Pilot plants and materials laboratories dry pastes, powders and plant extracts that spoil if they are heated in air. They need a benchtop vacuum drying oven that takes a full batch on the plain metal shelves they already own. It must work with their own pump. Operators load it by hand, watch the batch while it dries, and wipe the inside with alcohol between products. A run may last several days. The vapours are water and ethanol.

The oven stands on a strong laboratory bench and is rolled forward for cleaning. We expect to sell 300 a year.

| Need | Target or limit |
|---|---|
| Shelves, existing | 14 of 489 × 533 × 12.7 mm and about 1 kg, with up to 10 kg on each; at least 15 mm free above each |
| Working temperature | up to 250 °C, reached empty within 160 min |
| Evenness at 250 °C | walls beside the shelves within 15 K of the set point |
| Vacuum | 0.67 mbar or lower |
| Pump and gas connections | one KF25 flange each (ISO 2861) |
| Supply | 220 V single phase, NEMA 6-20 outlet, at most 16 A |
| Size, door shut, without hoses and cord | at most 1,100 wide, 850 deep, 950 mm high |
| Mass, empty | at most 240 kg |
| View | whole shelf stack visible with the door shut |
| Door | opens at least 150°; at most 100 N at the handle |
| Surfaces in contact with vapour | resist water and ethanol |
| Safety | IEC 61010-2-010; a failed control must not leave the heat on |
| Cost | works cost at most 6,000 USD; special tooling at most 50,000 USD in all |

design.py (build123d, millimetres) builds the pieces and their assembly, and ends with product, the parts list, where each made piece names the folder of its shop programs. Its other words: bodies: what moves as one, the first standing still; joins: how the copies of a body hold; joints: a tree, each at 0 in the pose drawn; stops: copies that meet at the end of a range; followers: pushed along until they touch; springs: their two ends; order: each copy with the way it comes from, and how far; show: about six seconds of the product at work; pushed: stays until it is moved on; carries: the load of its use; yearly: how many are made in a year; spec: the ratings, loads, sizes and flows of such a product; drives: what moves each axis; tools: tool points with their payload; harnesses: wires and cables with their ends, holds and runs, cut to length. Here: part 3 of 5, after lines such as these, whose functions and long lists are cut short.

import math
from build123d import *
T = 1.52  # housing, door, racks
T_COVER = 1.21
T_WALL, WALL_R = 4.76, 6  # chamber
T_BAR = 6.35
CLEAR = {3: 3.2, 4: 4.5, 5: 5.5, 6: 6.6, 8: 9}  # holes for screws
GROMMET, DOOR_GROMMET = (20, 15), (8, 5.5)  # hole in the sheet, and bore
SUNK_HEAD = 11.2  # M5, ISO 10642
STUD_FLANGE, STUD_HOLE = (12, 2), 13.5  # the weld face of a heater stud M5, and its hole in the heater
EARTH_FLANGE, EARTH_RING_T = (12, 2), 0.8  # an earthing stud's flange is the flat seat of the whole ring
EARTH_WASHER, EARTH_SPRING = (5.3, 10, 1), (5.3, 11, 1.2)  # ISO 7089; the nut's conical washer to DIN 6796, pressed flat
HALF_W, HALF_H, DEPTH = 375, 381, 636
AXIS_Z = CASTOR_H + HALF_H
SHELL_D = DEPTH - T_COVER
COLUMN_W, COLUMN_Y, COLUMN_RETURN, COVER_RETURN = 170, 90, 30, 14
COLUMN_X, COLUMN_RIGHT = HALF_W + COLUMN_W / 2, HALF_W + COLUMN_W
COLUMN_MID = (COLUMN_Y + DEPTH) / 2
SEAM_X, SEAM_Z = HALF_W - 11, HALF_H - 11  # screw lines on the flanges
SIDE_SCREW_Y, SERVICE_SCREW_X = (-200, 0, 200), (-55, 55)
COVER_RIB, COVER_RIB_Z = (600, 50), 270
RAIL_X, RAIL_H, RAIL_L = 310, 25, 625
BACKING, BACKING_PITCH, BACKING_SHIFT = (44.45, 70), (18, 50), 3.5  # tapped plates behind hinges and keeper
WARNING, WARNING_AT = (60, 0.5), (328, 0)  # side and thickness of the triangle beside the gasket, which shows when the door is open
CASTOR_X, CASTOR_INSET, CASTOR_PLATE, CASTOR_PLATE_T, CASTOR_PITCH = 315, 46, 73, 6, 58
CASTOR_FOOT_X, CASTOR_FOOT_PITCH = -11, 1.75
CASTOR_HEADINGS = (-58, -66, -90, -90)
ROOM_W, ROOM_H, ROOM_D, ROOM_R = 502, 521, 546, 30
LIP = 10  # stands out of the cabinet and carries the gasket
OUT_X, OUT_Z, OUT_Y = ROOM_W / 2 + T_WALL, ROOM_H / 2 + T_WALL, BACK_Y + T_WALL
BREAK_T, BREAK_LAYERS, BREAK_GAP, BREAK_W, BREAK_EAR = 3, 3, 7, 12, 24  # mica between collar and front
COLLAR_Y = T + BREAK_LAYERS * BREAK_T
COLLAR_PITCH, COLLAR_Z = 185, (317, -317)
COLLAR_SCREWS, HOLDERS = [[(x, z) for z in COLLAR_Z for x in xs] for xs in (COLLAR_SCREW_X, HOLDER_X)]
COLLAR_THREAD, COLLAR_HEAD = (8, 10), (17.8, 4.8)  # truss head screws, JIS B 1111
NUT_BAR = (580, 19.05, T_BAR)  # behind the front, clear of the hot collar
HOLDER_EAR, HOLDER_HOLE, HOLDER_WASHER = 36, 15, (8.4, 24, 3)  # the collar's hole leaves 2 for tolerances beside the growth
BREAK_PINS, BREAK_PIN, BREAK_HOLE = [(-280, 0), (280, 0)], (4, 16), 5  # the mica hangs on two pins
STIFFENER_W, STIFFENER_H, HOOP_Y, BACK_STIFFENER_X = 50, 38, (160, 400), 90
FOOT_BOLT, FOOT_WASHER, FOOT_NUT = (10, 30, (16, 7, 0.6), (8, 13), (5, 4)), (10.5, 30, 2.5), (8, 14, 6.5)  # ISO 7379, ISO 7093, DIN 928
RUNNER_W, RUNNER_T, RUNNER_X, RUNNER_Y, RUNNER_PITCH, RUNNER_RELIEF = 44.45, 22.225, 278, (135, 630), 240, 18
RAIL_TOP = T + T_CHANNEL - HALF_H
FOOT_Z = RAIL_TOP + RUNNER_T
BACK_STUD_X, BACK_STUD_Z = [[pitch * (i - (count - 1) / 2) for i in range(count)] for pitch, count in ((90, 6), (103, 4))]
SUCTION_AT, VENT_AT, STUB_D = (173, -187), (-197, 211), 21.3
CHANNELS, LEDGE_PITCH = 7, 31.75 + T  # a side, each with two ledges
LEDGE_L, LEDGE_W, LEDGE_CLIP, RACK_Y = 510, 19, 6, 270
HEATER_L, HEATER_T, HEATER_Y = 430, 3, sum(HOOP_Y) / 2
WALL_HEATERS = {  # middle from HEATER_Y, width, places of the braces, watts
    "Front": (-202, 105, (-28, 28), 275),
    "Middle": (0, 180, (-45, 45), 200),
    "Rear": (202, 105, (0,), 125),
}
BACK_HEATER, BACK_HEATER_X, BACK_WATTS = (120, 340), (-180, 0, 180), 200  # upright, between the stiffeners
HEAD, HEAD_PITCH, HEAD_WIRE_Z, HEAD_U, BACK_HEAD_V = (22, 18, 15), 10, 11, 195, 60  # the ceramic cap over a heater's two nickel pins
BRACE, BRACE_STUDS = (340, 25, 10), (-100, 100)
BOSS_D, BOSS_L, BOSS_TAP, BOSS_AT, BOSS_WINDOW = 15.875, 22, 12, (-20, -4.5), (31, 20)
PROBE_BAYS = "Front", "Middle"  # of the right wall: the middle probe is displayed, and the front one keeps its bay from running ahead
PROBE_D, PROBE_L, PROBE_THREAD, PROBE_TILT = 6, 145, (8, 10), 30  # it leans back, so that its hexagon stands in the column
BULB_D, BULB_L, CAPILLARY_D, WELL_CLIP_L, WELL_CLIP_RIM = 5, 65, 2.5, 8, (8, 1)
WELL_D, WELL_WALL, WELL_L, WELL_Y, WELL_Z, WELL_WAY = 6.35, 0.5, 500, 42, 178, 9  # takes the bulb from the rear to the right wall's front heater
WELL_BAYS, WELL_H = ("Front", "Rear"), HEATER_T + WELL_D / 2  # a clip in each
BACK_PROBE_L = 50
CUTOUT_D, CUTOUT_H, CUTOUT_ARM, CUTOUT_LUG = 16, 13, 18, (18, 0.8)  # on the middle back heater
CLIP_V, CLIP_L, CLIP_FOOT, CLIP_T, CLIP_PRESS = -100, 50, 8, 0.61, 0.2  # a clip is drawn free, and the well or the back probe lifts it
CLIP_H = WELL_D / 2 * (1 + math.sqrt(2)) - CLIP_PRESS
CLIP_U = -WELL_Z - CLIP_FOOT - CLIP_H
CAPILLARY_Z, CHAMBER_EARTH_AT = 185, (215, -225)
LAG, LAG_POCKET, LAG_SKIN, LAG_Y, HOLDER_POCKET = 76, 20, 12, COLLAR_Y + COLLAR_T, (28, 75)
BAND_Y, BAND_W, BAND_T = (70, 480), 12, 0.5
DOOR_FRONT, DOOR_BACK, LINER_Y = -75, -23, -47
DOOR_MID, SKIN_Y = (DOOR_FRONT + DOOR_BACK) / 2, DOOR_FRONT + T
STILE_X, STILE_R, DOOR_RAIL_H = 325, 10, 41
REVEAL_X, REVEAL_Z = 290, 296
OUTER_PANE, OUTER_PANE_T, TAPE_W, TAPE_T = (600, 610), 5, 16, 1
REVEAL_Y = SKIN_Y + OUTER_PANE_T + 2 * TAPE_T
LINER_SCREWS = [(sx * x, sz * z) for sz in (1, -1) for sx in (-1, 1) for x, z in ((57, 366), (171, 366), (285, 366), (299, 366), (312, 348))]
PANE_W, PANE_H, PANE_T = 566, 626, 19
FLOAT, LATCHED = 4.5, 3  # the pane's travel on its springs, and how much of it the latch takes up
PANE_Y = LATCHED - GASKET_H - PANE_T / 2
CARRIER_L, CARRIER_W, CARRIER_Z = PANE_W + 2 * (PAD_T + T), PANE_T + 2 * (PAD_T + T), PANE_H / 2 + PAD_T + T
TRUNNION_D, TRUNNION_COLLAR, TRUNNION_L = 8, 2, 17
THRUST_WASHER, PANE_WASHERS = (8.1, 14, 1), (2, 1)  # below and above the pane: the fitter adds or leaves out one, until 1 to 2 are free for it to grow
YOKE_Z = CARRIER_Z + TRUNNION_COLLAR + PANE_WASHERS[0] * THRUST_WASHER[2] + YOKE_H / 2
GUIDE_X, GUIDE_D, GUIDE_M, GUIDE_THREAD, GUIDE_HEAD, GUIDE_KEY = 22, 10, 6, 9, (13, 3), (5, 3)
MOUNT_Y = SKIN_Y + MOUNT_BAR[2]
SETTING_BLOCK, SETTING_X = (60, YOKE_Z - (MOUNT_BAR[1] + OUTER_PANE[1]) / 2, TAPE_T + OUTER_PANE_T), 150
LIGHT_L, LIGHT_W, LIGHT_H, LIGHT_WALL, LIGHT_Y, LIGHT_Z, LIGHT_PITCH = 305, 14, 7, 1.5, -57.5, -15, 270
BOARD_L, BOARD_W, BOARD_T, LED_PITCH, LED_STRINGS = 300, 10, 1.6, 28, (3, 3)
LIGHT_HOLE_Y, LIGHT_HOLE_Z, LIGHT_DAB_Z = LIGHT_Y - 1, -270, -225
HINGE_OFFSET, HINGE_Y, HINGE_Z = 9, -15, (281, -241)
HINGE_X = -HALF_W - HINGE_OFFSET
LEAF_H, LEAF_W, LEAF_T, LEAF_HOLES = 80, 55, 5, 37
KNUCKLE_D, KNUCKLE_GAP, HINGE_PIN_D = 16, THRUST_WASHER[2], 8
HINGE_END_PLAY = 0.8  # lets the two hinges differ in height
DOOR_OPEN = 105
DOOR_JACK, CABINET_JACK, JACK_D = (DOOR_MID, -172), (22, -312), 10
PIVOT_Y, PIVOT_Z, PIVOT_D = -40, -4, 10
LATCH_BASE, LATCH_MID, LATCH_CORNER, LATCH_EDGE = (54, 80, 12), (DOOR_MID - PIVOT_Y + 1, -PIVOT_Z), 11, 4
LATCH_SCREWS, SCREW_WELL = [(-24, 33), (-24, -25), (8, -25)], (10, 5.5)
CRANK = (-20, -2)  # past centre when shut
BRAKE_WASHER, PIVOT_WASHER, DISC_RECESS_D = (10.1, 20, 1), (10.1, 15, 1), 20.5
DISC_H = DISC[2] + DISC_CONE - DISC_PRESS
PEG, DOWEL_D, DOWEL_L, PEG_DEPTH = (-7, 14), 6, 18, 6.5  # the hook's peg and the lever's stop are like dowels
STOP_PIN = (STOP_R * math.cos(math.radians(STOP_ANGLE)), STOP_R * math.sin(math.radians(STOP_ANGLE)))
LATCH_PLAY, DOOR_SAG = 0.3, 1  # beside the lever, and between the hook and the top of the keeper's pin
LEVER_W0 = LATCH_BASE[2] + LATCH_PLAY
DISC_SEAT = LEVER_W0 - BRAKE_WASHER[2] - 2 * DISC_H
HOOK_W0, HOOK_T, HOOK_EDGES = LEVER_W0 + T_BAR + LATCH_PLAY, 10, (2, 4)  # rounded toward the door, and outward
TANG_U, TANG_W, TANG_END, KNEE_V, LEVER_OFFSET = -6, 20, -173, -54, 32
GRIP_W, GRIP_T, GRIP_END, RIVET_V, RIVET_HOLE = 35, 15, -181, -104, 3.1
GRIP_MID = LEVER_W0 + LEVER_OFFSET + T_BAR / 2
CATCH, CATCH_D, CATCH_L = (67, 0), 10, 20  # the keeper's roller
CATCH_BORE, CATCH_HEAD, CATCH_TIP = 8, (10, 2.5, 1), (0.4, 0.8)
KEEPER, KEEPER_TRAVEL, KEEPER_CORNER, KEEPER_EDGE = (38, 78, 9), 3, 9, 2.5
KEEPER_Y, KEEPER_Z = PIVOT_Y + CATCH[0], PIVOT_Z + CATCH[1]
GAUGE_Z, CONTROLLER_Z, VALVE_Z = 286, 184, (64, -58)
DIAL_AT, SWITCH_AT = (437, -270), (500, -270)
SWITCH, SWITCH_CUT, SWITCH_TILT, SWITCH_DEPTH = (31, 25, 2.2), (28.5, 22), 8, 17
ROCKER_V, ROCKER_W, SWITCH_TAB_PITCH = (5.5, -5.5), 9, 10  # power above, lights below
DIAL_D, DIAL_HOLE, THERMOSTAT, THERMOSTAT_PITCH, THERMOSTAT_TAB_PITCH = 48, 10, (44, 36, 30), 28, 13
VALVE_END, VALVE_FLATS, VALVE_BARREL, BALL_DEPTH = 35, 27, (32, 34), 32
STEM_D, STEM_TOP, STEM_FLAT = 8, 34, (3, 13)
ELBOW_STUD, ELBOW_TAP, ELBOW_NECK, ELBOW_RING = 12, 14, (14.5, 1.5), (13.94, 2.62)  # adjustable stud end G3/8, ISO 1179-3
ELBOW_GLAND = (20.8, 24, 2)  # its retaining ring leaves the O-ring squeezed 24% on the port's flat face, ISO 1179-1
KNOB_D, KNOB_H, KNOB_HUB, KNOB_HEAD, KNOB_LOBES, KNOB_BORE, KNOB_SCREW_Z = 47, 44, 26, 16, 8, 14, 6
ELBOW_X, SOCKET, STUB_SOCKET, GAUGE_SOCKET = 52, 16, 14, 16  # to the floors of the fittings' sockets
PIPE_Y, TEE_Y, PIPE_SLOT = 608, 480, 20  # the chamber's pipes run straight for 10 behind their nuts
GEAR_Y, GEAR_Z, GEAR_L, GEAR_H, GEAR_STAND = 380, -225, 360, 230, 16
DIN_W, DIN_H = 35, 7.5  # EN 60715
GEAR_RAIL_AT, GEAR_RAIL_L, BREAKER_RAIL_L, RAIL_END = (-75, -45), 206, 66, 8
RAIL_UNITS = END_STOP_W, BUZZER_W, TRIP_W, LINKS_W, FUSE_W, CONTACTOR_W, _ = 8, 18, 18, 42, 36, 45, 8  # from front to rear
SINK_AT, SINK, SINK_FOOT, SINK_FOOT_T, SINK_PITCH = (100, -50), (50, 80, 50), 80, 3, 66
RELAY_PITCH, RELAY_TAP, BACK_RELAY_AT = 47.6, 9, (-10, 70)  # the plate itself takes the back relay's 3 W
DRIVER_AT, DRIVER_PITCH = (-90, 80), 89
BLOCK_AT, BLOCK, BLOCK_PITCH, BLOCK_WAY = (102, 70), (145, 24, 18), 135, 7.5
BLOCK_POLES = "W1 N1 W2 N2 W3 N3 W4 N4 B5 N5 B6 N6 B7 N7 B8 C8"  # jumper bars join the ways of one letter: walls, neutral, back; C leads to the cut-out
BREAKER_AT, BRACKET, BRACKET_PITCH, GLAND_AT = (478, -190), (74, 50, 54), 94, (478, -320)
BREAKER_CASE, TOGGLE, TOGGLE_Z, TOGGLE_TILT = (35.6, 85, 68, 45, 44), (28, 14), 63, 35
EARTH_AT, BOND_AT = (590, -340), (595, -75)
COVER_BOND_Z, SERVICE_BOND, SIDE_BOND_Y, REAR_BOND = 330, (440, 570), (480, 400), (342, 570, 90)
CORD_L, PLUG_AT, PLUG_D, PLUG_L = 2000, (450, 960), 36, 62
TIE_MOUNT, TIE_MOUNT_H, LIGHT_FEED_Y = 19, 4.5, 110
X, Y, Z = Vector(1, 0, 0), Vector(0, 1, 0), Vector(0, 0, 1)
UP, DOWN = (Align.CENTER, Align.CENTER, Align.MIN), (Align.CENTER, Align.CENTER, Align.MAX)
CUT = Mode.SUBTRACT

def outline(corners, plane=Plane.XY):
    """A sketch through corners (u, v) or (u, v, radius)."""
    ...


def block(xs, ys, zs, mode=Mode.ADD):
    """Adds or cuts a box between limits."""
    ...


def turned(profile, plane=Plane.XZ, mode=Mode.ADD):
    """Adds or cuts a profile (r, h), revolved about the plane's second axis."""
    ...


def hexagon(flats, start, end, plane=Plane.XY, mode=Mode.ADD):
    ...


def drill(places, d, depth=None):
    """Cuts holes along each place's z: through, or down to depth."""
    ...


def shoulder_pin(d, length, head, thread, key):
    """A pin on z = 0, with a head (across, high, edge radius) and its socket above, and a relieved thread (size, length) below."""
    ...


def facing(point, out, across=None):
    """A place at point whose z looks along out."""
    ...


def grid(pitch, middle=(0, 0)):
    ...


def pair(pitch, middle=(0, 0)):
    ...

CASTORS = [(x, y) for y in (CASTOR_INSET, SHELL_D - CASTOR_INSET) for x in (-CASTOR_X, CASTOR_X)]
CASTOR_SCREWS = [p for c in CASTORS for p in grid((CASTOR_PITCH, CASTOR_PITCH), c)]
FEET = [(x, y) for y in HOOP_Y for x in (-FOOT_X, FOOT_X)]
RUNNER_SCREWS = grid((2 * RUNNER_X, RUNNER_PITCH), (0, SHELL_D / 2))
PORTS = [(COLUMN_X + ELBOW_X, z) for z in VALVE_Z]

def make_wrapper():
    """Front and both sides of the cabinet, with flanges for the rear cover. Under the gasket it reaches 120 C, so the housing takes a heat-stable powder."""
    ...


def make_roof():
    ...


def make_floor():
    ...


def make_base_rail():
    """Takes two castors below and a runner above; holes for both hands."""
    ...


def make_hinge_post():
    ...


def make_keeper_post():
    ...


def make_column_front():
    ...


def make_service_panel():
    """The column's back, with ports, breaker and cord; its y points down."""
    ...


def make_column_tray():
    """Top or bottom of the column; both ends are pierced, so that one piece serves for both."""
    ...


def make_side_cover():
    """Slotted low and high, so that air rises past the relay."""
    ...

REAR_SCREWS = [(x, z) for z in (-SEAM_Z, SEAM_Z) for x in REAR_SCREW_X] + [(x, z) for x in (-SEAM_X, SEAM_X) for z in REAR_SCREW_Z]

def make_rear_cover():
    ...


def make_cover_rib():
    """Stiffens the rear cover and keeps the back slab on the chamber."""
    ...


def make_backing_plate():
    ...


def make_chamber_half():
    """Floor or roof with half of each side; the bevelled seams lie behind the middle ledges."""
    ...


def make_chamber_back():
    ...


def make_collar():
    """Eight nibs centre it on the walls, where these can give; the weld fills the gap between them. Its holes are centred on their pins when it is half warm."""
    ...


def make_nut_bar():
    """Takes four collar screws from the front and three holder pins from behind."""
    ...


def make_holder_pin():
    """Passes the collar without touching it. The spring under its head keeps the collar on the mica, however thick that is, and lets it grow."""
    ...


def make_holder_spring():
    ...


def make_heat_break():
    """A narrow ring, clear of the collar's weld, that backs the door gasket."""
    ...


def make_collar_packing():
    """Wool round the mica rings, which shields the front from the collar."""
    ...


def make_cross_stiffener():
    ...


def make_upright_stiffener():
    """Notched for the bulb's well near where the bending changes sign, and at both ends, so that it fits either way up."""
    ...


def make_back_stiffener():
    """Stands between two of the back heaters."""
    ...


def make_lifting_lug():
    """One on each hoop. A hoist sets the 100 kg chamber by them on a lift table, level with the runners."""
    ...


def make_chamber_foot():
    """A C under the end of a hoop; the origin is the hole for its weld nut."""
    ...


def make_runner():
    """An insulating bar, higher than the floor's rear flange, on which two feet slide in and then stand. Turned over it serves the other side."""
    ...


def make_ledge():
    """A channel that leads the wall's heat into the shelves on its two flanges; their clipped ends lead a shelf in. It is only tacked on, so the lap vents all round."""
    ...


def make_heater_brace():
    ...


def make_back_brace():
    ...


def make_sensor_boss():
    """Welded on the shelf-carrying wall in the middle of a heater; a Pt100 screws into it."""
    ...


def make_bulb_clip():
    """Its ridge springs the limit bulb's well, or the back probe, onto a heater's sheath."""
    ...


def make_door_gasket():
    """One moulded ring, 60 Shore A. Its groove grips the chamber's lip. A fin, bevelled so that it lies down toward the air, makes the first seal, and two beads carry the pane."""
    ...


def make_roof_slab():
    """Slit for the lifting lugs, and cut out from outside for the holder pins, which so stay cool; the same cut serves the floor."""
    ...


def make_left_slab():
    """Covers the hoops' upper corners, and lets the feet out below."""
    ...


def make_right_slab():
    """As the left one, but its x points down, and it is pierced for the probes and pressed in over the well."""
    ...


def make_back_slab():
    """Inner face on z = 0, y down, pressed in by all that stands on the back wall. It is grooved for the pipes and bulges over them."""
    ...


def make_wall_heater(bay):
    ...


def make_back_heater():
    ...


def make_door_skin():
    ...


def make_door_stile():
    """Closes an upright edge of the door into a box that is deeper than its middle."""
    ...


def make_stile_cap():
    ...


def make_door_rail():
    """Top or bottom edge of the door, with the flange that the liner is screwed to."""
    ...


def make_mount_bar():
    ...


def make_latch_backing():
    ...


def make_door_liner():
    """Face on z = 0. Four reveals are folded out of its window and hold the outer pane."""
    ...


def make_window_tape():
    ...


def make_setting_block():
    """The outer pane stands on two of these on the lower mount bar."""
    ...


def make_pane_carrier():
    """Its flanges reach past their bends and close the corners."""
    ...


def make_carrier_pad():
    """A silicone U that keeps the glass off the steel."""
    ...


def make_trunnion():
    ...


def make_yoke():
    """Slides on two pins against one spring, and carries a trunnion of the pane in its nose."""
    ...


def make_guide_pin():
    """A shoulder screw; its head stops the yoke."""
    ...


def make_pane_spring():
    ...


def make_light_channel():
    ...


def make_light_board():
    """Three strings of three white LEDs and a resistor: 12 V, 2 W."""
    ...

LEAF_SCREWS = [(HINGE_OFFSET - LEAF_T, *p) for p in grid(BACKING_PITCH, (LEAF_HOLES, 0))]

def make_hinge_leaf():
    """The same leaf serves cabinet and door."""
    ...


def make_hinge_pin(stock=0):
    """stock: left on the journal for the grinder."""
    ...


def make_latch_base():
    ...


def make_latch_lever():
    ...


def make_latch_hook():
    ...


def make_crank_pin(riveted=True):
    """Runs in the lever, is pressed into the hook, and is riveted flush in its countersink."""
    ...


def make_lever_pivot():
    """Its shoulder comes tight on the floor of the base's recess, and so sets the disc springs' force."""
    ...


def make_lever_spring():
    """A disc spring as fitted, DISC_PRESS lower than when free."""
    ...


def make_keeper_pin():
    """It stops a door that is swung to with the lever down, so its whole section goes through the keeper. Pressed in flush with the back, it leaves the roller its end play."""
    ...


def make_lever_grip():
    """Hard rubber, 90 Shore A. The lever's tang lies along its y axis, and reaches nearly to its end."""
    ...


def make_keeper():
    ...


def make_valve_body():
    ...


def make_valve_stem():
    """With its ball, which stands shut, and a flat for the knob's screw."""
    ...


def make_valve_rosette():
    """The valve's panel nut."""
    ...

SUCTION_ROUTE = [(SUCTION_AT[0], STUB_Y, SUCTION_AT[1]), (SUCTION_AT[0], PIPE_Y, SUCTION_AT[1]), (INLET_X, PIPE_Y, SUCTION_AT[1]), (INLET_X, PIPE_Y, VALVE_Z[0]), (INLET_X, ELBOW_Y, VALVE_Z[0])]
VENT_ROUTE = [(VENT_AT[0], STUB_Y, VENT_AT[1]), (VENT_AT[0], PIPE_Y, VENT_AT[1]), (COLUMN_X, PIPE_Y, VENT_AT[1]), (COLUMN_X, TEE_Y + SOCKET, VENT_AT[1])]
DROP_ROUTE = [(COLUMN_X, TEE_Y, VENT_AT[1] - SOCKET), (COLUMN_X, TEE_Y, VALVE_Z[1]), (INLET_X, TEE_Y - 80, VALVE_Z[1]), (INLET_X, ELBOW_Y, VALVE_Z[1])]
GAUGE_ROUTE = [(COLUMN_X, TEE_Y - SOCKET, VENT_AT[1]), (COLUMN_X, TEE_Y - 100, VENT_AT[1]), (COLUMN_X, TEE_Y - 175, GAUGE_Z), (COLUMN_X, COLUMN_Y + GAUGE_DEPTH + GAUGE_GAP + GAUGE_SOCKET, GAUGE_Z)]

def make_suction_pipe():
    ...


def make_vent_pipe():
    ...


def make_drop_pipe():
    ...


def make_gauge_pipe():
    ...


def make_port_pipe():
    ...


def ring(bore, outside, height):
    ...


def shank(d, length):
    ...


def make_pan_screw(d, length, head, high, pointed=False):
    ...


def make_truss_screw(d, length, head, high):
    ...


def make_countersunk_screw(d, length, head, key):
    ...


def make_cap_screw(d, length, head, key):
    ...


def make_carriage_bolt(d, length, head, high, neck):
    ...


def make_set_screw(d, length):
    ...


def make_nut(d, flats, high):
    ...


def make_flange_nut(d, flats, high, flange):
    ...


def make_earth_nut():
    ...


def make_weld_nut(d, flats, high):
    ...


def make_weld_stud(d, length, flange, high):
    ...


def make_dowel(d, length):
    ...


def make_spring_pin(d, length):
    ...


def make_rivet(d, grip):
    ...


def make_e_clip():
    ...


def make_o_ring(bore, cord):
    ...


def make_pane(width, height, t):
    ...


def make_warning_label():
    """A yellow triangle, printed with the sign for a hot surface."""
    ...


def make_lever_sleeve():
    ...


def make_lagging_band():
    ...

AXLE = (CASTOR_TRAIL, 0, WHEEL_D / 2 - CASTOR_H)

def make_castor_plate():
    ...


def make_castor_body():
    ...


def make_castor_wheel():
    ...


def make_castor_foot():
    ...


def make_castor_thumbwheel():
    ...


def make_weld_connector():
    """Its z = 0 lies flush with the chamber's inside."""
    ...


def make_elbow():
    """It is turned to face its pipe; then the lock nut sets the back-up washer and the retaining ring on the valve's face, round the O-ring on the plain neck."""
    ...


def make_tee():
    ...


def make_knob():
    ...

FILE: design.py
def make_thermostat_body():
    with BuildPart() as body:
        with BuildSketch():
            RectangleRounded(*THERMOSTAT[:2], 3)
        extrude(amount=-THERMOSTAT[2])
        with Locations((0, -22, -21)), GridLocations(THERMOSTAT_TAB_PITCH, 0, 3, 1):
            Box(6.3, 8, 0.8)  # push-on terminals
        drill([(u, 0, 0) for u, _ in pair(THERMOSTAT_PITCH)], 4, 6.5)
        turned([(0, -6.05), (4.05, -6.05), (4.05, -3.95), (3.05, -3.95), (3.05, 0), (0, 0)], mode=CUT)
    return body.part


def make_thermostat_spindle():
    with BuildPart() as spindle:
        turned([(0, -6), (4, -6), (4, -4), (3, -4), (3, 17), (0, 17)])
        block((-3, 3), (1.6, 3), (6, 17), CUT)
    return spindle.part


def make_limit_dial():
    with BuildPart() as dial:
        turned([(0, 4.5), (20, 4.5), (20, 0.5), (DIAL_D / 2, 0.5), (DIAL_D / 2, 6.5, 2), (15, 6.5), (14, 20, 2), (0, 20)])
        with Locations((0, 0, 8)), PolarLocations(16, 12):
            Cylinder(2.5, 13, align=UP, mode=CUT)
        with Locations((0, 0, 6.5)), PolarLocations(19.5, 11, 90, 270, endpoint=True):
            Box(4, 0.8, 0.6, mode=CUT)
        with BuildSketch():
            Circle(3)
            with Locations((0, 4.6)):
                Rectangle(6, 6, mode=CUT)
        extrude(amount=17 - T, mode=CUT)
    return dial.part


def make_switch_housing():
    length, width = SWITCH_CUT
    with BuildPart() as housing:
        Box(*SWITCH, align=UP)
        chamfer(housing.edges().group_by(Axis.Z)[-1], 0.5)
        Box(length - 0.1, width - 0.1, SWITCH_DEPTH, align=DOWN)
        extrude(outline([(length / 2 + 0.6, -T), (-length / 2 - 0.6, -T), (0.2 - length / 2, -11), (length / 2 - 0.2, -11)], Plane.XZ), amount=5, both=True)  # snap wedges
        with Locations(*[(0, v, -5.6) for v in ROCKER_V]):
            Box(length - 2.3, ROCKER_W + 0.3, 10, align=UP, mode=CUT)
        with Locations(facing((0, 0, SWITCH[2] / 2), Y)):
            Cylinder(0.65, width - 0.8, mode=CUT)
        with Locations(*[(0, v, -SWITCH_DEPTH) for v in ROCKER_V]), GridLocations(SWITCH_TAB_PITCH, 0, 3, 1):
            Box(0.8, 6.3, 9, align=DOWN)
    return housing.part


def make_switch_rocker():
    r = SWITCH_CUT[0] / 2 - 1.8
    tip = 1.4 + r * math.tan(math.radians(SWITCH_TILT))
    with BuildPart() as rocker:
        extrude(outline([(-r, -2), (r, -2), (r, tip), (0, 1.4), (-r, tip)], Plane.XZ), amount=ROCKER_W / 2, both=True)
        Cylinder(0.6, ROCKER_W + 1.1, rotation=(90, 0, 0))
    return rocker.part


# Switchgear and leads
def make_din_rail(length):
    with BuildPart() as rail:
        half = [(13.5, 0), (13.5, DIN_H - 1), (DIN_W / 2, DIN_H - 1), (DIN_W / 2, DIN_H), (12.5, DIN_H), (12.5, 1)]
        extrude(outline(half + [(-u, v) for u, v in half[::-1]], Plane.YZ), amount=length / 2, both=True)
        drill(pair(length - 2 * RAIL_END), 4.5)
    return rail.part


def terminal_screws(ways, pitch, rows, top):
    """Cuts a well with a slotted head for each way."""
    d = min(pitch - 2, 7)
    with Locations(*[(0, v, top) for v in rows]), GridLocations(pitch, 0, ways, 1):
        Cylinder(d / 2, 3, align=DOWN, mode=CUT)
        Box(d - 1, 0.8, 4, align=DOWN, mode=CUT)


def make_rail_device(width, height, depth, nose, shoulder, ways=0, pitch=0):
    """A unit whose lips take the flanges of a 35 mm rail; the rail's face is z = 0. Its terminal screws are sunk in both shoulders."""
    with BuildPart() as case:
        block((-width / 2, width / 2), (-height / 2, height / 2), (-5.5, shoulder))
        Box(width, nose, depth, align=UP)
        Box(width, DIN_W - 3, 5.5, align=DOWN, mode=CUT)
        Box(width, DIN_W, 1, align=DOWN, mode=CUT)
        if ways:
            terminal_screws(ways, pitch, [s * (height + nose) / 4 for s in (-1, 1)], shoulder)
    return case.part


def make_breaker():
    (width, d), face = TOGGLE, BREAKER_CASE[2]
    with BuildPart() as case:
        add(make_rail_device(*BREAKER_CASE, 2, BREAKER_CASE[0] / 2))
        with Locations(facing((0, 0, TOGGLE_Z), X)):
            Cylinder(d / 2 + 0.05, width + 0.2, mode=CUT)
        with Locations((0, 0, face)):
            Box(width + 0.2, d - 1.8, face - TOGGLE_Z, align=DOWN, mode=CUT)
    return case.part


def make_breaker_toggle():
    width, d = TOGGLE
    with BuildPart() as toggle:
        with BuildSketch(Plane.YZ):
            Circle(d / 2)
            SlotCenterPoint((0, d / 2), (0, d), 4)
        extrude(amount=width / 2, both=True)
    return toggle.part


def make_relay():
    with BuildPart() as relay:
        with BuildSketch():
            RectangleRounded(45, 60, 2)
        extrude(amount=23)
        with Locations((0, 0, 3)), GridLocations(0, 60, 1, 2):
            Box(10, 23, 20, align=UP, mode=CUT)
        with Locations((0, 0, 15)), GridLocations(25.4, 49, 2, 2):
            Box(11, 12, 8, align=UP, mode=CUT)
            Cylinder(3.5, 3, align=UP)  # terminal screws
        drill([(0, v) for v, _ in pair(RELAY_PITCH)], 4.5)
    return relay.part


def make_lugged_case(size, pitch):
    """A potted or ceramic block with a screw lug at each end."""
    length, width, height = size
    with BuildPart() as case:
        Box(pitch - 10, width, height, align=UP)
        fillet(case.edges().filter_by(Axis.Z), 2)
        with BuildSketch():
            RectangleRounded(length, 0.6 * width, 3)
        extrude(amount=3)
        drill(pair(pitch), 4)
    return case.part


def make_heater_terminal_block():
    with BuildPart() as body:
        add(make_lugged_case(BLOCK, BLOCK_PITCH))
        terminal_screws(len(BLOCK_POLES.split()), BLOCK_WAY, [-BLOCK[1] / 4, BLOCK[1] / 4], BLOCK[2])
    return body.part


def make_temperature_probe():
    """The Pt100 lies in the threaded nose, below z = 0; a thin neck tube leads through the lagging to the hexagon."""
    size, long = PROBE_THREAD
    with BuildPart() as probe:
        turned(shank(size, long) + [(size / 2, 0), (size / 2 + 1, 0), (size / 2 + 1, 2), (PROBE_D / 2, 4), (PROBE_D / 2, PROBE_L), (0, PROBE_L)])
        hexagon(10, PROBE_L - 12, PROBE_L)
    return probe.part


def make_back_probe():
    with BuildPart() as probe:
        turned([(0, 0), (WELL_D / 2, 0, 1), (WELL_D / 2, BACK_PROBE_L), (0, BACK_PROBE_L)])
    return probe.part


def make_bulb_well():
    with BuildPart() as well:
        turned([(0, 0), (WELL_D / 2, 0, 1), (WELL_D / 2, WELL_L), (0, WELL_L)])
        drill([(0, 0, WELL_L)], WELL_D - 2 * WELL_WALL, WELL_L - WELL_WALL)
    return well.part


def make_limit_bulb():
    """With as much of its capillary as lies straight in the well."""
    end = WELL_L - WELL_WALL + WELL_CLIP_RIM[1]
    with BuildPart() as bulb:
        turned([(0, 0), (BULB_D / 2, 0, 1), (BULB_D / 2, BULB_L), (CAPILLARY_D / 2, BULB_L + 2), (CAPILLARY_D / 2, end), (0, end)])
    return bulb.part


def make_well_clip():
    """A split bush, which the well's mouth closes on the capillary."""
    with BuildPart() as clip:
        add(ring(CAPILLARY_D, *WELL_CLIP_RIM))
        with Locations((0, 0, -WELL_CLIP_L)):
            add(ring(CAPILLARY_D, WELL_D - 2 * WELL_WALL, WELL_CLIP_L))
        block((0, -WELL_CLIP_RIM[0]), (-1, 1), (-WELL_CLIP_L, WELL_CLIP_RIM[1]), CUT)
    return clip.part


def make_back_cutout():
    """A snap disc in a ceramic body; the origin is the hole in its lug."""
    width, t = CUTOUT_LUG
    with BuildPart() as switch:
        with BuildSketch():
            SlotCenterPoint((0, CUTOUT_ARM / 2), (0, 0), width)
            Circle(CLEAR[5] / 2, mode=CUT)
        extrude(amount=t)
        with Locations((0, CUTOUT_ARM)):
            Cylinder(CUTOUT_D / 2, CUTOUT_H, align=UP)
            block((-CUTOUT_D / 2, CUTOUT_D / 2), (0, HEAD[1] / 2), (3, CUTOUT_H))  # the cap over its pins
    return switch.part


def make_grommet(hole, bore):
    r, lip = hole / 2, (hole - bore) / 2
    with BuildPart() as grommet:
        turned([(bore / 2, -T - 2, 0.5), (r, -T - 2), (r + 0.4 * lip, -T), (r, -T), (r, 0), (r + lip, 0), (r + lip, 2, 0.8), (bore / 2, 2, 0.5)])
    return grommet.part


def make_gland():
    with BuildPart() as gland:
        turned([(0, -9), (10, -9), (10, 0), (12, 0), (12, 27, 6), (0, 27)])
        hexagon(25, 0, 6.5)
        hexagon(25, 7.5, 17)
        drill([(0, 0)], 9)
    return gland.part


def make_tie_mount():
    with BuildPart() as mount:
        Box(TIE_MOUNT, TIE_MOUNT, 1.5, align=UP)
        Box(9, 9, TIE_MOUNT_H, align=UP)
        with Locations((0, 0, 1.5)), PolarLocations(0, 2, angular_range=180):
            Box(9, 4, 1.8, align=UP, mode=CUT)
    return mount.part


def make_mains_plug():
    """NEMA 6-20P; the cord enters at z = 0."""
    with BuildPart() as plug:
        turned([(0, 0), (6.5, 0), (8.5, 24), (PLUG_D / 2, 34, 6), (PLUG_D / 2, PLUG_L, 2), (0, PLUG_L)])
        with Locations((-8, -3, PLUG_L), Pos(8, -3, PLUG_L) * Rot(0, 0, 90)):
            Box(6.35, 1.5, 17, align=UP)
        with Locations((0, 9, PLUG_L)):
            Cylinder(2.4, 21, align=UP)
    return plug.part


def make_light_socket():
    r = JACK_D / 2 - 0.05
    with BuildPart() as socket:
        turned([(0, -14), (r, -14), (r, -5), (r + 0.5, -T), (r, -T), (r, 0), (6.5, 0), (6.5, 2, 0.5), (2.75, 2), (2.75, -8), (0, -8)])
    return socket.part


def make_light_plug():
    """An angled barrel plug; its lead leaves along +y."""
    with BuildPart() as plug:
        turned([(0, -9.5), (2.75, -9.5), (2.75, 0), (5, 0), (5, 13, 2), (0, 13)])
        with Locations(facing((0, 0, 8), Y)):
            Cylinder(3, 14, align=UP)
    return plug.part


# Places
CABINET = Pos(0, 0, AXIS_Z)
DOOR = CABINET * Pos(HINGE_X, HINGE_Y) * Rot(0, 0, -DOOR_OPEN) * Pos(-HINGE_X, -HINGE_Y)
AS_DRAWN, HALF_TURN, OVER = Location(), Rot(0, 180, 0), Rot(180, 0, 0)
BOTH = (AS_DRAWN, HALF_TURN)


def spread(place, points, z=0):
    return [place * Pos(u, v, z) for u, v in points]


def handed(x, y, z):
    """A place on the floor that looks outward on either side."""
    return CABINET * Pos(x, y, z) * Rot(0, 0, 0 if x > 0 else 180)


def on_panel(x, z):
    return CABINET * facing((x, COLUMN_Y, z), -Y)


def on_rear(x, z):
    return CABINET * facing((x, DEPTH, z), Y)


def on_right(y, z):
    return CABINET * facing((HALF_W, y, z), X)


def on_back_wall(x, z, across=X):
    return CABINET * facing((x, OUT_Y, z), Y, across)


FACE = CABINET * facing((0, 0, 0), -Y)
HOLDER_SEATS = [p * OVER for p in spread(FACE, HOLDERS)]
HOLDER_SPRINGS = [seat * Pos(0, 0, LAG_Y + HOLDER_WASHER[2]) for seat in HOLDER_SEATS]
SIDE = CABINET * facing((COLUMN_RIGHT, COLUMN_MID, 0), X)
CASTOR_SEATS = spread(CABINET, CASTORS, -HALF_H)
SWIVELS = [seat * Rot(0, 0, a) for seat, a in zip(CASTOR_SEATS, CASTOR_HEADINGS)]
UNDER_FEET = [p * OVER for p in spread(CABINET, FEET, -HALF_H)]

WALLS = [CABINET * Rot(0, a, 0) * Pos(0, HEATER_Y, r) for a, r in ((0, OUT_Z), (180, OUT_Z), (-90, OUT_X), (90, OUT_X))]  # roof, floor, left, right
HOOPS = [wall * Pos(0, y - HEATER_Y, STIFFENER_H) * OVER for wall in WALLS for y in HOOP_Y]
BACK_RIBS = [on_back_wall(x, 0, Z) * Pos(0, 0, STIFFENER_H) * OVER for x, _ in pair(2 * BACK_STIFFENER_X)]

HEATERS = {**{bay: [wall * Pos(0, v) for wall in WALLS] for bay, (v, *_) in WALL_HEATERS.items()}, "Back": [on_back_wall(x, 0) for x in BACK_HEATER_X]}
BRACE_V = [middle + v for middle, _, braces, _ in WALL_HEATERS.values() for v in braces]
BRACES, BACK_BRACES = [wall * Pos(0, v) for wall in WALLS for v in BRACE_V], [on_back_wall(x, 0, Z) for x in BACK_STUD_X]
WALL_STUDS, BACK_STUDS = [[brace * Pos(u, 0) for brace in braces for u in studs] for braces, studs in ((BRACES, BRACE_STUDS), (BACK_BRACES, BACK_STUD_Z))]
RACKS = [CABINET * facing((s * ROOM_W / 2, RACK_Y, 0), X * -s, Y * -s) for s in (-1, 1)]
LEDGES = [rack * Pos(0, (2 * i + 1 - CHANNELS) * LEDGE_PITCH) for rack in RACKS for i in range(CHANNELS)]
BOSSES = [HEATERS[bay][3] * Pos(*BOSS_AT) * Rot(-PROBE_TILT, 0, 0) for bay in PROBE_BAYS]
PROBES = [boss * Pos(0, 0, BOSS_L) for boss in BOSSES]
CLIPS = [HEATERS["Back"][2] * Pos(0, CLIP_V)] + [HEATERS[bay][3] * Pos(CLIP_U, 0) for bay in WELL_BAYS]
BACK_PROBE = CLIPS[0] * facing((CLIP_FOOT + CLIP_H, BACK_PROBE_L / 2, WELL_H), -Y)
CUTOUT = HEATERS["Back"][1] * Pos(0, CLIP_V)
WELL = CABINET * facing((OUT_X + WELL_H, WELL_Y, WELL_Z), Y)
HEATER_STUDS = WALL_STUDS + BACK_STUDS + [CUTOUT] + CLIPS
EARTHS = [on_right(*EARTH_AT), on_back_wall(*CHAMBER_EARTH_AT), on_right(*BOND_AT),  # of the cord, and both ends of the chamber's bond; then of each cover's
          on_right(SERVICE_BOND[1], COVER_BOND_Z), on_rear(SERVICE_BOND[0], COVER_BOND_Z) * OVER * Pos(0, 0, T),
          on_right(SIDE_BOND_Y[0], COVER_BOND_Z), CABINET * facing((COLUMN_RIGHT - T, SIDE_BOND_Y[1], COVER_BOND_Z), -X),
          on_right(*REAR_BOND[1:]) * OVER * Pos(0, 0, T), on_rear(REAR_BOND[0], REAR_BOND[2] + 60) * OVER * Pos(0, 0, T_COVER)]
ON_RINGS = [stud * Pos(0, 0, EARTH_FLANGE[1] + EARTH_RING_T) for stud in EARTHS]

HINGES = [CABINET * Pos(HINGE_X, HINGE_Y, z) for z in HINGE_Z]
LEAVES = HINGES + [DOOR * Pos(HINGE_X, HINGE_Y, z) * OVER for z in HINGE_Z]
LINER = DOOR * facing((0, LINER_Y, 0), -Y)
MOUNTS = [DOOR * facing((0, MOUNT_Y, z), Y) for z in (-YOKE_Z, YOKE_Z)]
CARRIERS = [DOOR * turn * Pos(0, PANE_Y, -CARRIER_Z) for turn in BOTH]
LIGHTS = [DOOR * facing((s * REVEAL_X, LIGHT_Y, LIGHT_Z), X * -s, Z) for s in (-1, 1)]
DOOR_GROMMETS = [DOOR * facing((s * x, LIGHT_HOLE_Y, LIGHT_HOLE_Z), X * -s) for s, x in ((-1, REVEAL_X), (1, REVEAL_X), (-1, STILE_X))]
JACKS = [CABINET * facing((-HALF_W, *CABINET_JACK), -X, -Y), DOOR * facing((-HALF_W, *DOOR_JACK), -X)]
LATCH = DOOR * facing((HALF_W, PIVOT_Y, PIVOT_Z), X)
LEVER = LATCH * Pos(0, 0, LEVER_W0)
CATCH_SEAT = on_right(KEEPER_Y, KEEPER_Z)

GAUGE, CONTROLS, DIAL, ROCKER = on_panel(COLUMN_X, GAUGE_Z), on_panel(COLUMN_X, CONTROLLER_Z), on_panel(*DIAL_AT), on_panel(*SWITCH_AT)
ROCKERS = [ROCKER * Pos(0, v, SWITCH[2] / 2) for v in ROCKER_V]
ROSETTES = [on_panel(COLUMN_X, z) for z in VALVE_Z]  # vacuum, vent
VALVES = [p * Pos(0, 0, -T - BALL_DEPTH) for p in ROSETTES]
VALVE_ENDS = [valve * Rot(0, a, 0) for valve in VALVES for a in (-90, 90)]
KNOBS = [p * Pos(0, 0, STEM_TOP - T - KNOB_BORE) for p in ROSETTES]

GEAR = on_right(GEAR_Y, GEAR_Z)
DECK = GEAR * Pos(0, 0, GEAR_STAND)
GEAR_RAIL = DECK * Pos(*GEAR_RAIL_AT, DIN_H)
ON_RAIL = [GEAR_RAIL * Pos(sum(RAIL_UNITS[:i]) + (width - sum(RAIL_UNITS)) / 2, 0) for i, width in enumerate(RAIL_UNITS)]
BUZZER, TRIP, LINKS, FUSE, CONTACTOR = ON_RAIL[1:-1]
END_STOPS = [ON_RAIL[-1], ON_RAIL[0]]
RELAY, BACK_RELAY = DECK * Pos(*SINK_AT, SINK[2]), DECK * Pos(*BACK_RELAY_AT)
DRIVER, HEATER_BLOCK = spread(DECK, [DRIVER_AT, BLOCK_AT])
BREAKER_RAIL = on_rear(*BREAKER_AT) * Pos(0, 0, -BRACKET[2])
BREAKER = BREAKER_RAIL * Pos(0, 0, DIN_H)
MAINS_PLUG = facing((*PLUG_AT, PLUG_D / 2), X)
TIE_ROWS = [  # for each run of wires: the copy that its mounts are stuck on, and where
    ("tray", "Column tray-1", spread(CABINET, ((468, 172), (440, 228), (425, 280)), T - HALF_H)),
    ("earth", "Column tray-1", spread(CABINET, [(430, 535)], T - HALF_H)),
    ("load", "Gear plate-1", spread(DECK, [(38, -35)])),
    ("mains", "Wrapper-1", [on_right(225, z) for z in (135, 40, -55)]),
    ("panel", "Column front-1", [on_panel(SWITCH_AT[0] - 25, SWITCH_AT[1] + 50) * OVER * Pos(0, 0, T)]),
    ("drive", "Wrapper-1", [on_right(*p) for p in ((290, 140), (385, 75), (400, -30))]),
    ("limit", "Column front-1", [on_panel(DIAL_AT[0], DIAL_AT[1] + 130) * OVER * Pos(0, 0, T)]),
    ("drop", "Wrapper-1", [on_right(120, z) * OVER * Pos(0, 0, T) for z in (-175, -280)]),
    ("right", "Base rail-2", spread(CABINET, [(RAIL_X, LIGHT_FEED_Y)], RAIL_TOP)),
    ("floor", "Floor-1", spread(CABINET, [(x, LIGHT_FEED_Y) for x in (186, 62, -62, -186)], T - HALF_H)),
    ("left", "Base rail-1", spread(CABINET, [(-RAIL_X, LIGHT_FEED_Y)], RAIL_TOP)),
    ("door", "Mount bar-1", spread(MOUNTS[0], [(x, 0) for x in (-250, -155, -60, 60, 155, 250)])),
    ("stile", "Door stile-1", [DOOR * facing((STILE_X, -60, LIGHT_HOLE_Z - 30), -X)]),
    ("bond", "Column tray-2", [CABINET * Pos(COLUMN_X - 20, sum(SIDE_BOND_Y) / 2, HALF_H - T) * OVER]),
    ("probe", "Wrapper-1", [on_right(y, CAPILLARY_Z + 15) for y in (480, 390, 300)]),
]
TIES = {f"{run}_{i}": (host, place) for run, host, places in TIE_ROWS for i, place in enumerate(places, 1)}

if __name__ == "__main__":

    def at(places, piece, z=0):
        return [place * Pos(0, 0, z) * piece for place in places]

    sheet_screw, small_screw, fine_screw = make_pan_screw(4.2, 9.5, 8, 3.5, True), make_pan_screw(3.5, 9.5, 6.6, 2.9, True), make_pan_screw(2.9, 9.5, 5.5, 2.4, True)
    sunk_screw, set_screw = make_countersunk_screw(5, 12, SUNK_HEAD, 3), make_set_screw(4, 8)
    cap_screw, dowel = make_cap_screw(5, 16, 8.5, 4), make_dowel(DOWEL_D, DOWEL_L)
    knob, backing_plate, thrust_washer, flange_nut = make_knob(), make_backing_plate(), ring(*THRUST_WASHER), make_flange_nut(5, 8, 5, 11.8)

    assembly = Compound(children=[
        CABINET * make_wrapper(),  # Wrapper-1
        CABINET * Pos(0, (SHELL_D + T) / 2, HALF_H) * HALF_TURN * make_roof(),  # Roof-1
        CABINET * Pos(0, (SHELL_D + T) / 2, -HALF_H) * make_floor(),  # Floor-1
        *at([handed(x, SHELL_D / 2, T - HALF_H) for x in (-RAIL_X, RAIL_X)], make_base_rail()),  # Base rail
        CABINET * make_hinge_post(),  # Hinge post-1
        CABINET * make_keeper_post(),  # Keeper post-1
        on_panel(COLUMN_X, 0) * make_column_front(),  # Column front-1
        *at([CABINET * Pos(COLUMN_X - T / 2, COLUMN_MID) * turn for turn in (AS_DRAWN, OVER)], make_column_tray(), -HALF_H),  # Column tray
        *at([leaf * facing((HINGE_OFFSET, LEAF_HOLES, 0), X, side) for leaf, side in zip(LEAVES, (Y, Y, -Y, -Y))] + [CATCH_SEAT * OVER], backing_plate, T),  # Backing plate
        on_rear(0, 0) * Pos(0, 0, -T_COVER) * make_rear_cover(),  # Rear cover-1
        *at([on_rear(0, z) * OVER for z in (-COVER_RIB_Z, COVER_RIB_Z)], make_cover_rib(), T_COVER),  # Cover rib
        *at(spread(on_rear(0, 0), REAR_SCREWS), sheet_screw),  # Rear screw
        on_rear(COLUMN_X, 0) * make_service_panel(),  # Service panel-1
        *at([on_rear(COLUMN_X + x, z) for x in SERVICE_SCREW_X for z in (-SEAM_Z, SEAM_Z)], sheet_screw),  # Service screw
        SIDE * make_side_cover(),  # Side cover-1
        *at([SIDE * Pos(y, z) for y in SIDE_SCREW_Y for z in (-SEAM_Z, SEAM_Z)], sheet_screw),  # Side screw

        *at(CASTOR_SEATS, make_castor_plate()),  # Castor plate
        *at(SWIVELS, make_castor_body()),  # Castor body
        *at([p * facing(AXLE, Y) for p in SWIVELS], make_castor_wheel()),  # Castor wheel
        *at([p * Pos(CASTOR_FOOT_X, 0) for p in SWIVELS], make_castor_foot()),  # Castor foot
        *at([p * Pos(CASTOR_FOOT_X, 0) for p in SWIVELS], make_castor_thumbwheel()),  # Castor thumbwheel
        *at(spread(CABINET, CASTOR_SCREWS, RAIL_TOP), make_carriage_bolt(6, 16, 16, 3.5, 4)),  # Castor bolt
        *at([p * OVER for p in spread(CABINET, CASTOR_SCREWS, -HALF_H)], make_nut(6, 10, 5.2), CASTOR_PLATE_T),  # Castor nut

        *at([CABINET * turn * Pos(0, -LIP, -OUT_Z) for turn in BOTH], make_chamber_half()),  # Chamber half
        FACE * Pos(0, 0, -OUT_Y) * make_chamber_back(),  # Chamber back-1
        FACE * Pos(0, 0, -LAG_Y) * make_collar(),  # Collar-1
        *at([FACE * Pos(0, 0, i * BREAK_T) for i in range(BREAK_LAYERS)], make_heat_break(), -COLLAR_Y),  # Heat break
        *at(spread(FACE, BREAK_PINS), make_spring_pin(*BREAK_PIN), -LAG_Y),  # Collar pin
        FACE * Pos(0, 0, -COLLAR_Y) * make_collar_packing(),  # Collar packing-1
        *at(spread(FACE, COLLAR_SCREWS), make_truss_screw(*COLLAR_THREAD, *COLLAR_HEAD)),  # Collar screw
        *at([FACE * Pos(0, z) * OVER for z in COLLAR_Z], make_nut_bar(), T),  # Nut bar
        *at(HOLDER_SEATS, make_holder_pin(), T + NUT_BAR[2]),  # Holder pin
        *at(HOLDER_SEATS, ring(*HOLDER_WASHER), LAG_Y),  # Holder washer
        *at(HOLDER_SPRINGS, make_holder_spring()),  # Holder spring
        FACE * make_door_gasket(),  # Door gasket-1
        FACE * Pos(*WARNING_AT) * make_warning_label(),  # Warning label-1
        *at(HOOPS[:4], make_cross_stiffener()),  # Cross stiffener
        *at(HOOPS[4:], make_upright_stiffener()),  # Upright stiffener
        *at(BACK_RIBS, make_back_stiffener()),  # Back stiffener
        *at([CABINET * facing((0, y, OUT_Z + STIFFENER_H), X) for y in HOOP_Y], make_lifting_lug()),  # Lifting lug
        *at([handed(x, y, FOOT_Z) for x, y in FEET], make_chamber_foot()),  # Chamber foot
        *at(spread(CABINET, FEET, FOOT_Z + T_WALL), make_weld_nut(*FOOT_NUT)),  # Foot nut
        *at([CABINET * Pos(0, 0, RAIL_TOP + RUNNER_T / 2) * turn * Pos(RUNNER_X, 0) for turn in BOTH], make_runner()),  # Runner
        *at([p * OVER for p in spread(CABINET, RUNNER_SCREWS, -HALF_H)], make_pan_screw(4.2, 19, 8, 3.5, True)),  # Runner screw
        *at(UNDER_FEET, ring(*FOOT_WASHER)),  # Foot washer
        *at([p * OVER for p in spread(CABINET, FEET, FOOT_Z)], shoulder_pin(*FOOT_BOLT)),  # Foot bolt
        *at(LEDGES, make_ledge()),  # Ledge

        *at(HEATERS["Front"], make_wall_heater("Front")),  # Front heater
        *at(HEATERS["Middle"], make_wall_heater("Middle")),  # Middle heater
        *at(HEATERS["Rear"], make_wall_heater("Rear")),  # Rear heater
        *at(HEATERS["Back"], make_back_heater()),  # Back heater
        *at(BRACES, make_heater_brace(), HEATER_T),  # Heater brace
        *at(BACK_BRACES, make_back_brace(), HEATER_T),  # Back brace
        *at(HEATER_STUDS, make_weld_stud(5, 16, *STUD_FLANGE)),  # Heater stud
        *at(WALL_STUDS + BACK_STUDS, flange_nut, HEATER_T + T),  # Heater nut
        *at(BOSSES, make_sensor_boss()),  # Sensor boss
        *at(PROBES, make_temperature_probe()),  # Temperature probe
        BACK_PROBE * make_back_probe(),  # Back probe-1
        WELL * make_bulb_well(),  # Bulb well-1
        WELL * Pos(0, 0, WELL_WALL) * make_limit_bulb(),  # Limit bulb-1
        WELL * Pos(0, 0, WELL_L) * make_well_clip(),  # Well clip-1
        *at(CLIPS, make_bulb_clip(), HEATER_T),  # Bulb clip
        CUTOUT * Pos(0, 0, HEATER_T) * make_back_cutout(),  # Back cutout-1
        *at([p * Pos(0, 0, CLIP_T) for p in CLIPS] + [CUTOUT * Pos(0, 0, CUTOUT_LUG[1])], flange_nut, HEATER_T),  # Clip nut
        *at(EARTHS, make_weld_stud(5, 16, *EARTH_FLANGE)),  # Earth stud
        *at(ON_RINGS, ring(*EARTH_WASHER)),  # Earth washer
        *at(ON_RINGS, make_earth_nut(), EARTH_WASHER[2]),  # Earth nut
        *at(WALLS[:2], make_roof_slab()),  # Roof slab
        WALLS[2] * make_left_slab(),  # Left slab-1
        WALLS[3] * make_right_slab(),  # Right slab-1
        on_back_wall(0, 0) * make_back_slab(),  # Back slab-1
        *at([FACE * Pos(0, 0, -y) for y in BAND_Y], make_lagging_band()),  # Lagging band

        DOOR * make_door_skin(),  # Door skin-1
        *at([DOOR * turn * Pos(STILE_X, DOOR_BACK) for turn in BOTH], make_door_stile()),  # Door stile
        *at([DOOR * turn * Pos(STILE_X, DOOR_BACK, s * (HALF_H - T / 2)) for turn in BOTH for s in (-1, 1)], make_stile_cap()),  # Stile cap
        *at([DOOR * turn for turn in BOTH], make_door_rail(), HALF_H),  # Door rail
        *at(MOUNTS, make_mount_bar()),  # Mount bar
        LATCH * Pos(0, 0, -T) * make_latch_backing(),  # Latch backing-1
        *at([DOOR * facing((0, y, 0), Y) for y in (SKIN_Y, REVEAL_Y - TAPE_T)], make_window_tape()),  # Window tape
        *at([DOOR * facing((x, SKIN_Y, -OUTER_PANE[1] / 2), Y) for x in (-SETTING_X, SETTING_X)], make_setting_block()),  # Setting block
        DOOR * facing((0, (SKIN_Y + REVEAL_Y) / 2, 0), Y) * make_pane(*OUTER_PANE, OUTER_PANE_T),  # Outer pane-1
        LINER * make_door_liner(),  # Door liner-1
        *at(spread(LINER, LINER_SCREWS), OVER * small_screw),  # Liner screw
        *at(LIGHTS, make_light_channel()),  # Light channel
        *at(LIGHTS, make_light_board(), LIGHT_WALL),  # Light board
        *at([p for light in LIGHTS for p in spread(light, pair(LIGHT_PITCH))], fine_screw, LIGHT_WALL + BOARD_T),  # Light screw
        *at(DOOR_GROMMETS, make_grommet(*DOOR_GROMMET)),  # Door grommet
        *at(JACKS, make_light_socket()),  # Light socket
        *at(JACKS, make_light_plug(), 2),  # Light plug
        DOOR * facing((0, PANE_Y, 0), Y) * make_pane(PANE_W, PANE_H, PANE_T),  # Sealing pane-1
        *at(CARRIERS, make_pane_carrier()),  # Pane carrier
        *at(CARRIERS, make_carrier_pad(), T),  # Carrier pad
        *at([p * OVER for p in CARRIERS], make_trunnion()),  # Trunnion
        *at([p * OVER * Pos(0, 0, i * THRUST_WASHER[2]) for p, count in zip(CARRIERS, PANE_WASHERS) for i in range(count)], thrust_washer, TRUNNION_COLLAR),  # Pane washer
        *at(MOUNTS, make_yoke(), FLOAT),  # Yoke
        *at(MOUNTS, make_pane_spring()),  # Pane spring
        *at([p for mount in MOUNTS for p in spread(mount, pair(2 * GUIDE_X))], make_guide_pin()),  # Guide pin

        *at(LEAVES, make_hinge_leaf()),  # Hinge leaf
        *at(HINGES, make_hinge_pin(), LEAF_H / 2),  # Hinge pin
        *at([p * Pos(0, 0, s * LEAF_H / 4) for p in HINGES for s in (-1, 1)], thrust_washer, -KNUCKLE_GAP / 2),  # Hinge washer
        *at(HINGES, make_e_clip(), -LEAF_H / 2 - HINGE_END_PLAY - 0.75),  # Hinge clip
        *at([leaf * facing(p, -X) for leaf in LEAVES for p in LEAF_SCREWS], sunk_screw),  # Hinge screw
        LATCH * make_latch_base(),  # Latch base-1
        *at(spread(LATCH, LATCH_SCREWS), cap_screw, LATCH_BASE[2] - SCREW_WELL[1]),  # Latch screw
        LATCH * Pos(*STOP_PIN, 0.5) * dowel,  # Lever stop-1
        LEVER * make_latch_lever(),  # Latch lever-1
        LEVER * make_lever_sleeve(),  # Lever sleeve-1
        LATCH * Pos(TANG_U, 0, GRIP_MID) * make_lever_grip(),  # Lever grip-1
        LATCH * Pos(TANG_U, RIVET_V, GRIP_MID + GRIP_T / 2) * make_rivet(3, GRIP_T),  # Grip rivet-1
        LATCH * Pos(0, 0, DISC_SEAT) * make_lever_pivot(),  # Lever pivot-1
        *at([LATCH * Pos(0, 0, DISC_SEAT + DISC_H) * turn for turn in (AS_DRAWN, OVER)], make_lever_spring(), -DISC_H),  # Lever spring
        LEVER * OVER * ring(*BRAKE_WASHER),  # Friction washer-1
        LEVER * Pos(0, 0, T_BAR) * ring(*PIVOT_WASHER),  # Pivot washer-1
        LATCH * Pos(0, 0, HOOK_W0) * make_latch_hook(),  # Latch hook-1
        LEVER * Pos(*CRANK) * make_crank_pin(),  # Crank pin-1
        LATCH * Pos(*PEG, HOOK_W0 + PEG_DEPTH - DOWEL_L) * dowel,  # Hook peg-1
        CATCH_SEAT * make_keeper(),  # Keeper-1
        CATCH_SEAT * Pos(0, 0, KEEPER[2]) * make_keeper_pin(),  # Keeper pin-1
        CATCH_SEAT * Pos(0, 0, KEEPER[2] + LATCH_PLAY) * ring(CATCH_BORE, CATCH_D, CATCH_L),  # Keeper roller-1
        *at(spread(CATCH_SEAT, grid(BACKING_PITCH)), cap_screw, KEEPER[2] - SCREW_WELL[1]),  # Keeper screw

        *at(VALVES, make_valve_body()),  # Valve body
        *at(VALVE_ENDS, make_o_ring(*ELBOW_RING), VALVE_END + ELBOW_GLAND[2] / 2),  # Elbow seal
        *at(VALVES, make_valve_stem()),  # Valve stem
        *at(ROSETTES, make_valve_rosette()),  # Valve rosette
        KNOBS[0] * knob,  # Vacuum knob-1
        KNOBS[1] * knob,  # Vent knob-1
        *at([p * facing((0, -11, KNOB_SCREW_Z), -Y) for p in KNOBS], set_screw),  # Knob screw
        *at([valve * Rot(0, 0, a) * Pos(ELBOW_X, 0) for valve in VALVES for a in (180, 0)], make_elbow()),  # Elbow
        *at([on_back_wall(*p) for p in (SUCTION_AT, VENT_AT)], make_weld_connector(), -T_WALL),  # Weld connector

        CABINET * Pos(COLUMN_X, TEE_Y, VENT_AT[1]) * make_tee(),  # Tee-1
        CABINET * Pos(*SUCTION_ROUTE[0]) * make_suction_pipe(),  # Suction pipe-1
        CABINET * Pos(*VENT_ROUTE[0]) * make_vent_pipe(),  # Vent pipe-1
        CABINET * Pos(*DROP_ROUTE[0]) * make_drop_pipe(),  # Drop pipe-1
        CABINET * Pos(*GAUGE_ROUTE[0]) * make_gauge_pipe(),  # Gauge pipe-1
        *at([on_rear(*p) * OVER for p in PORTS], make_port_pipe()),  # Port pipe
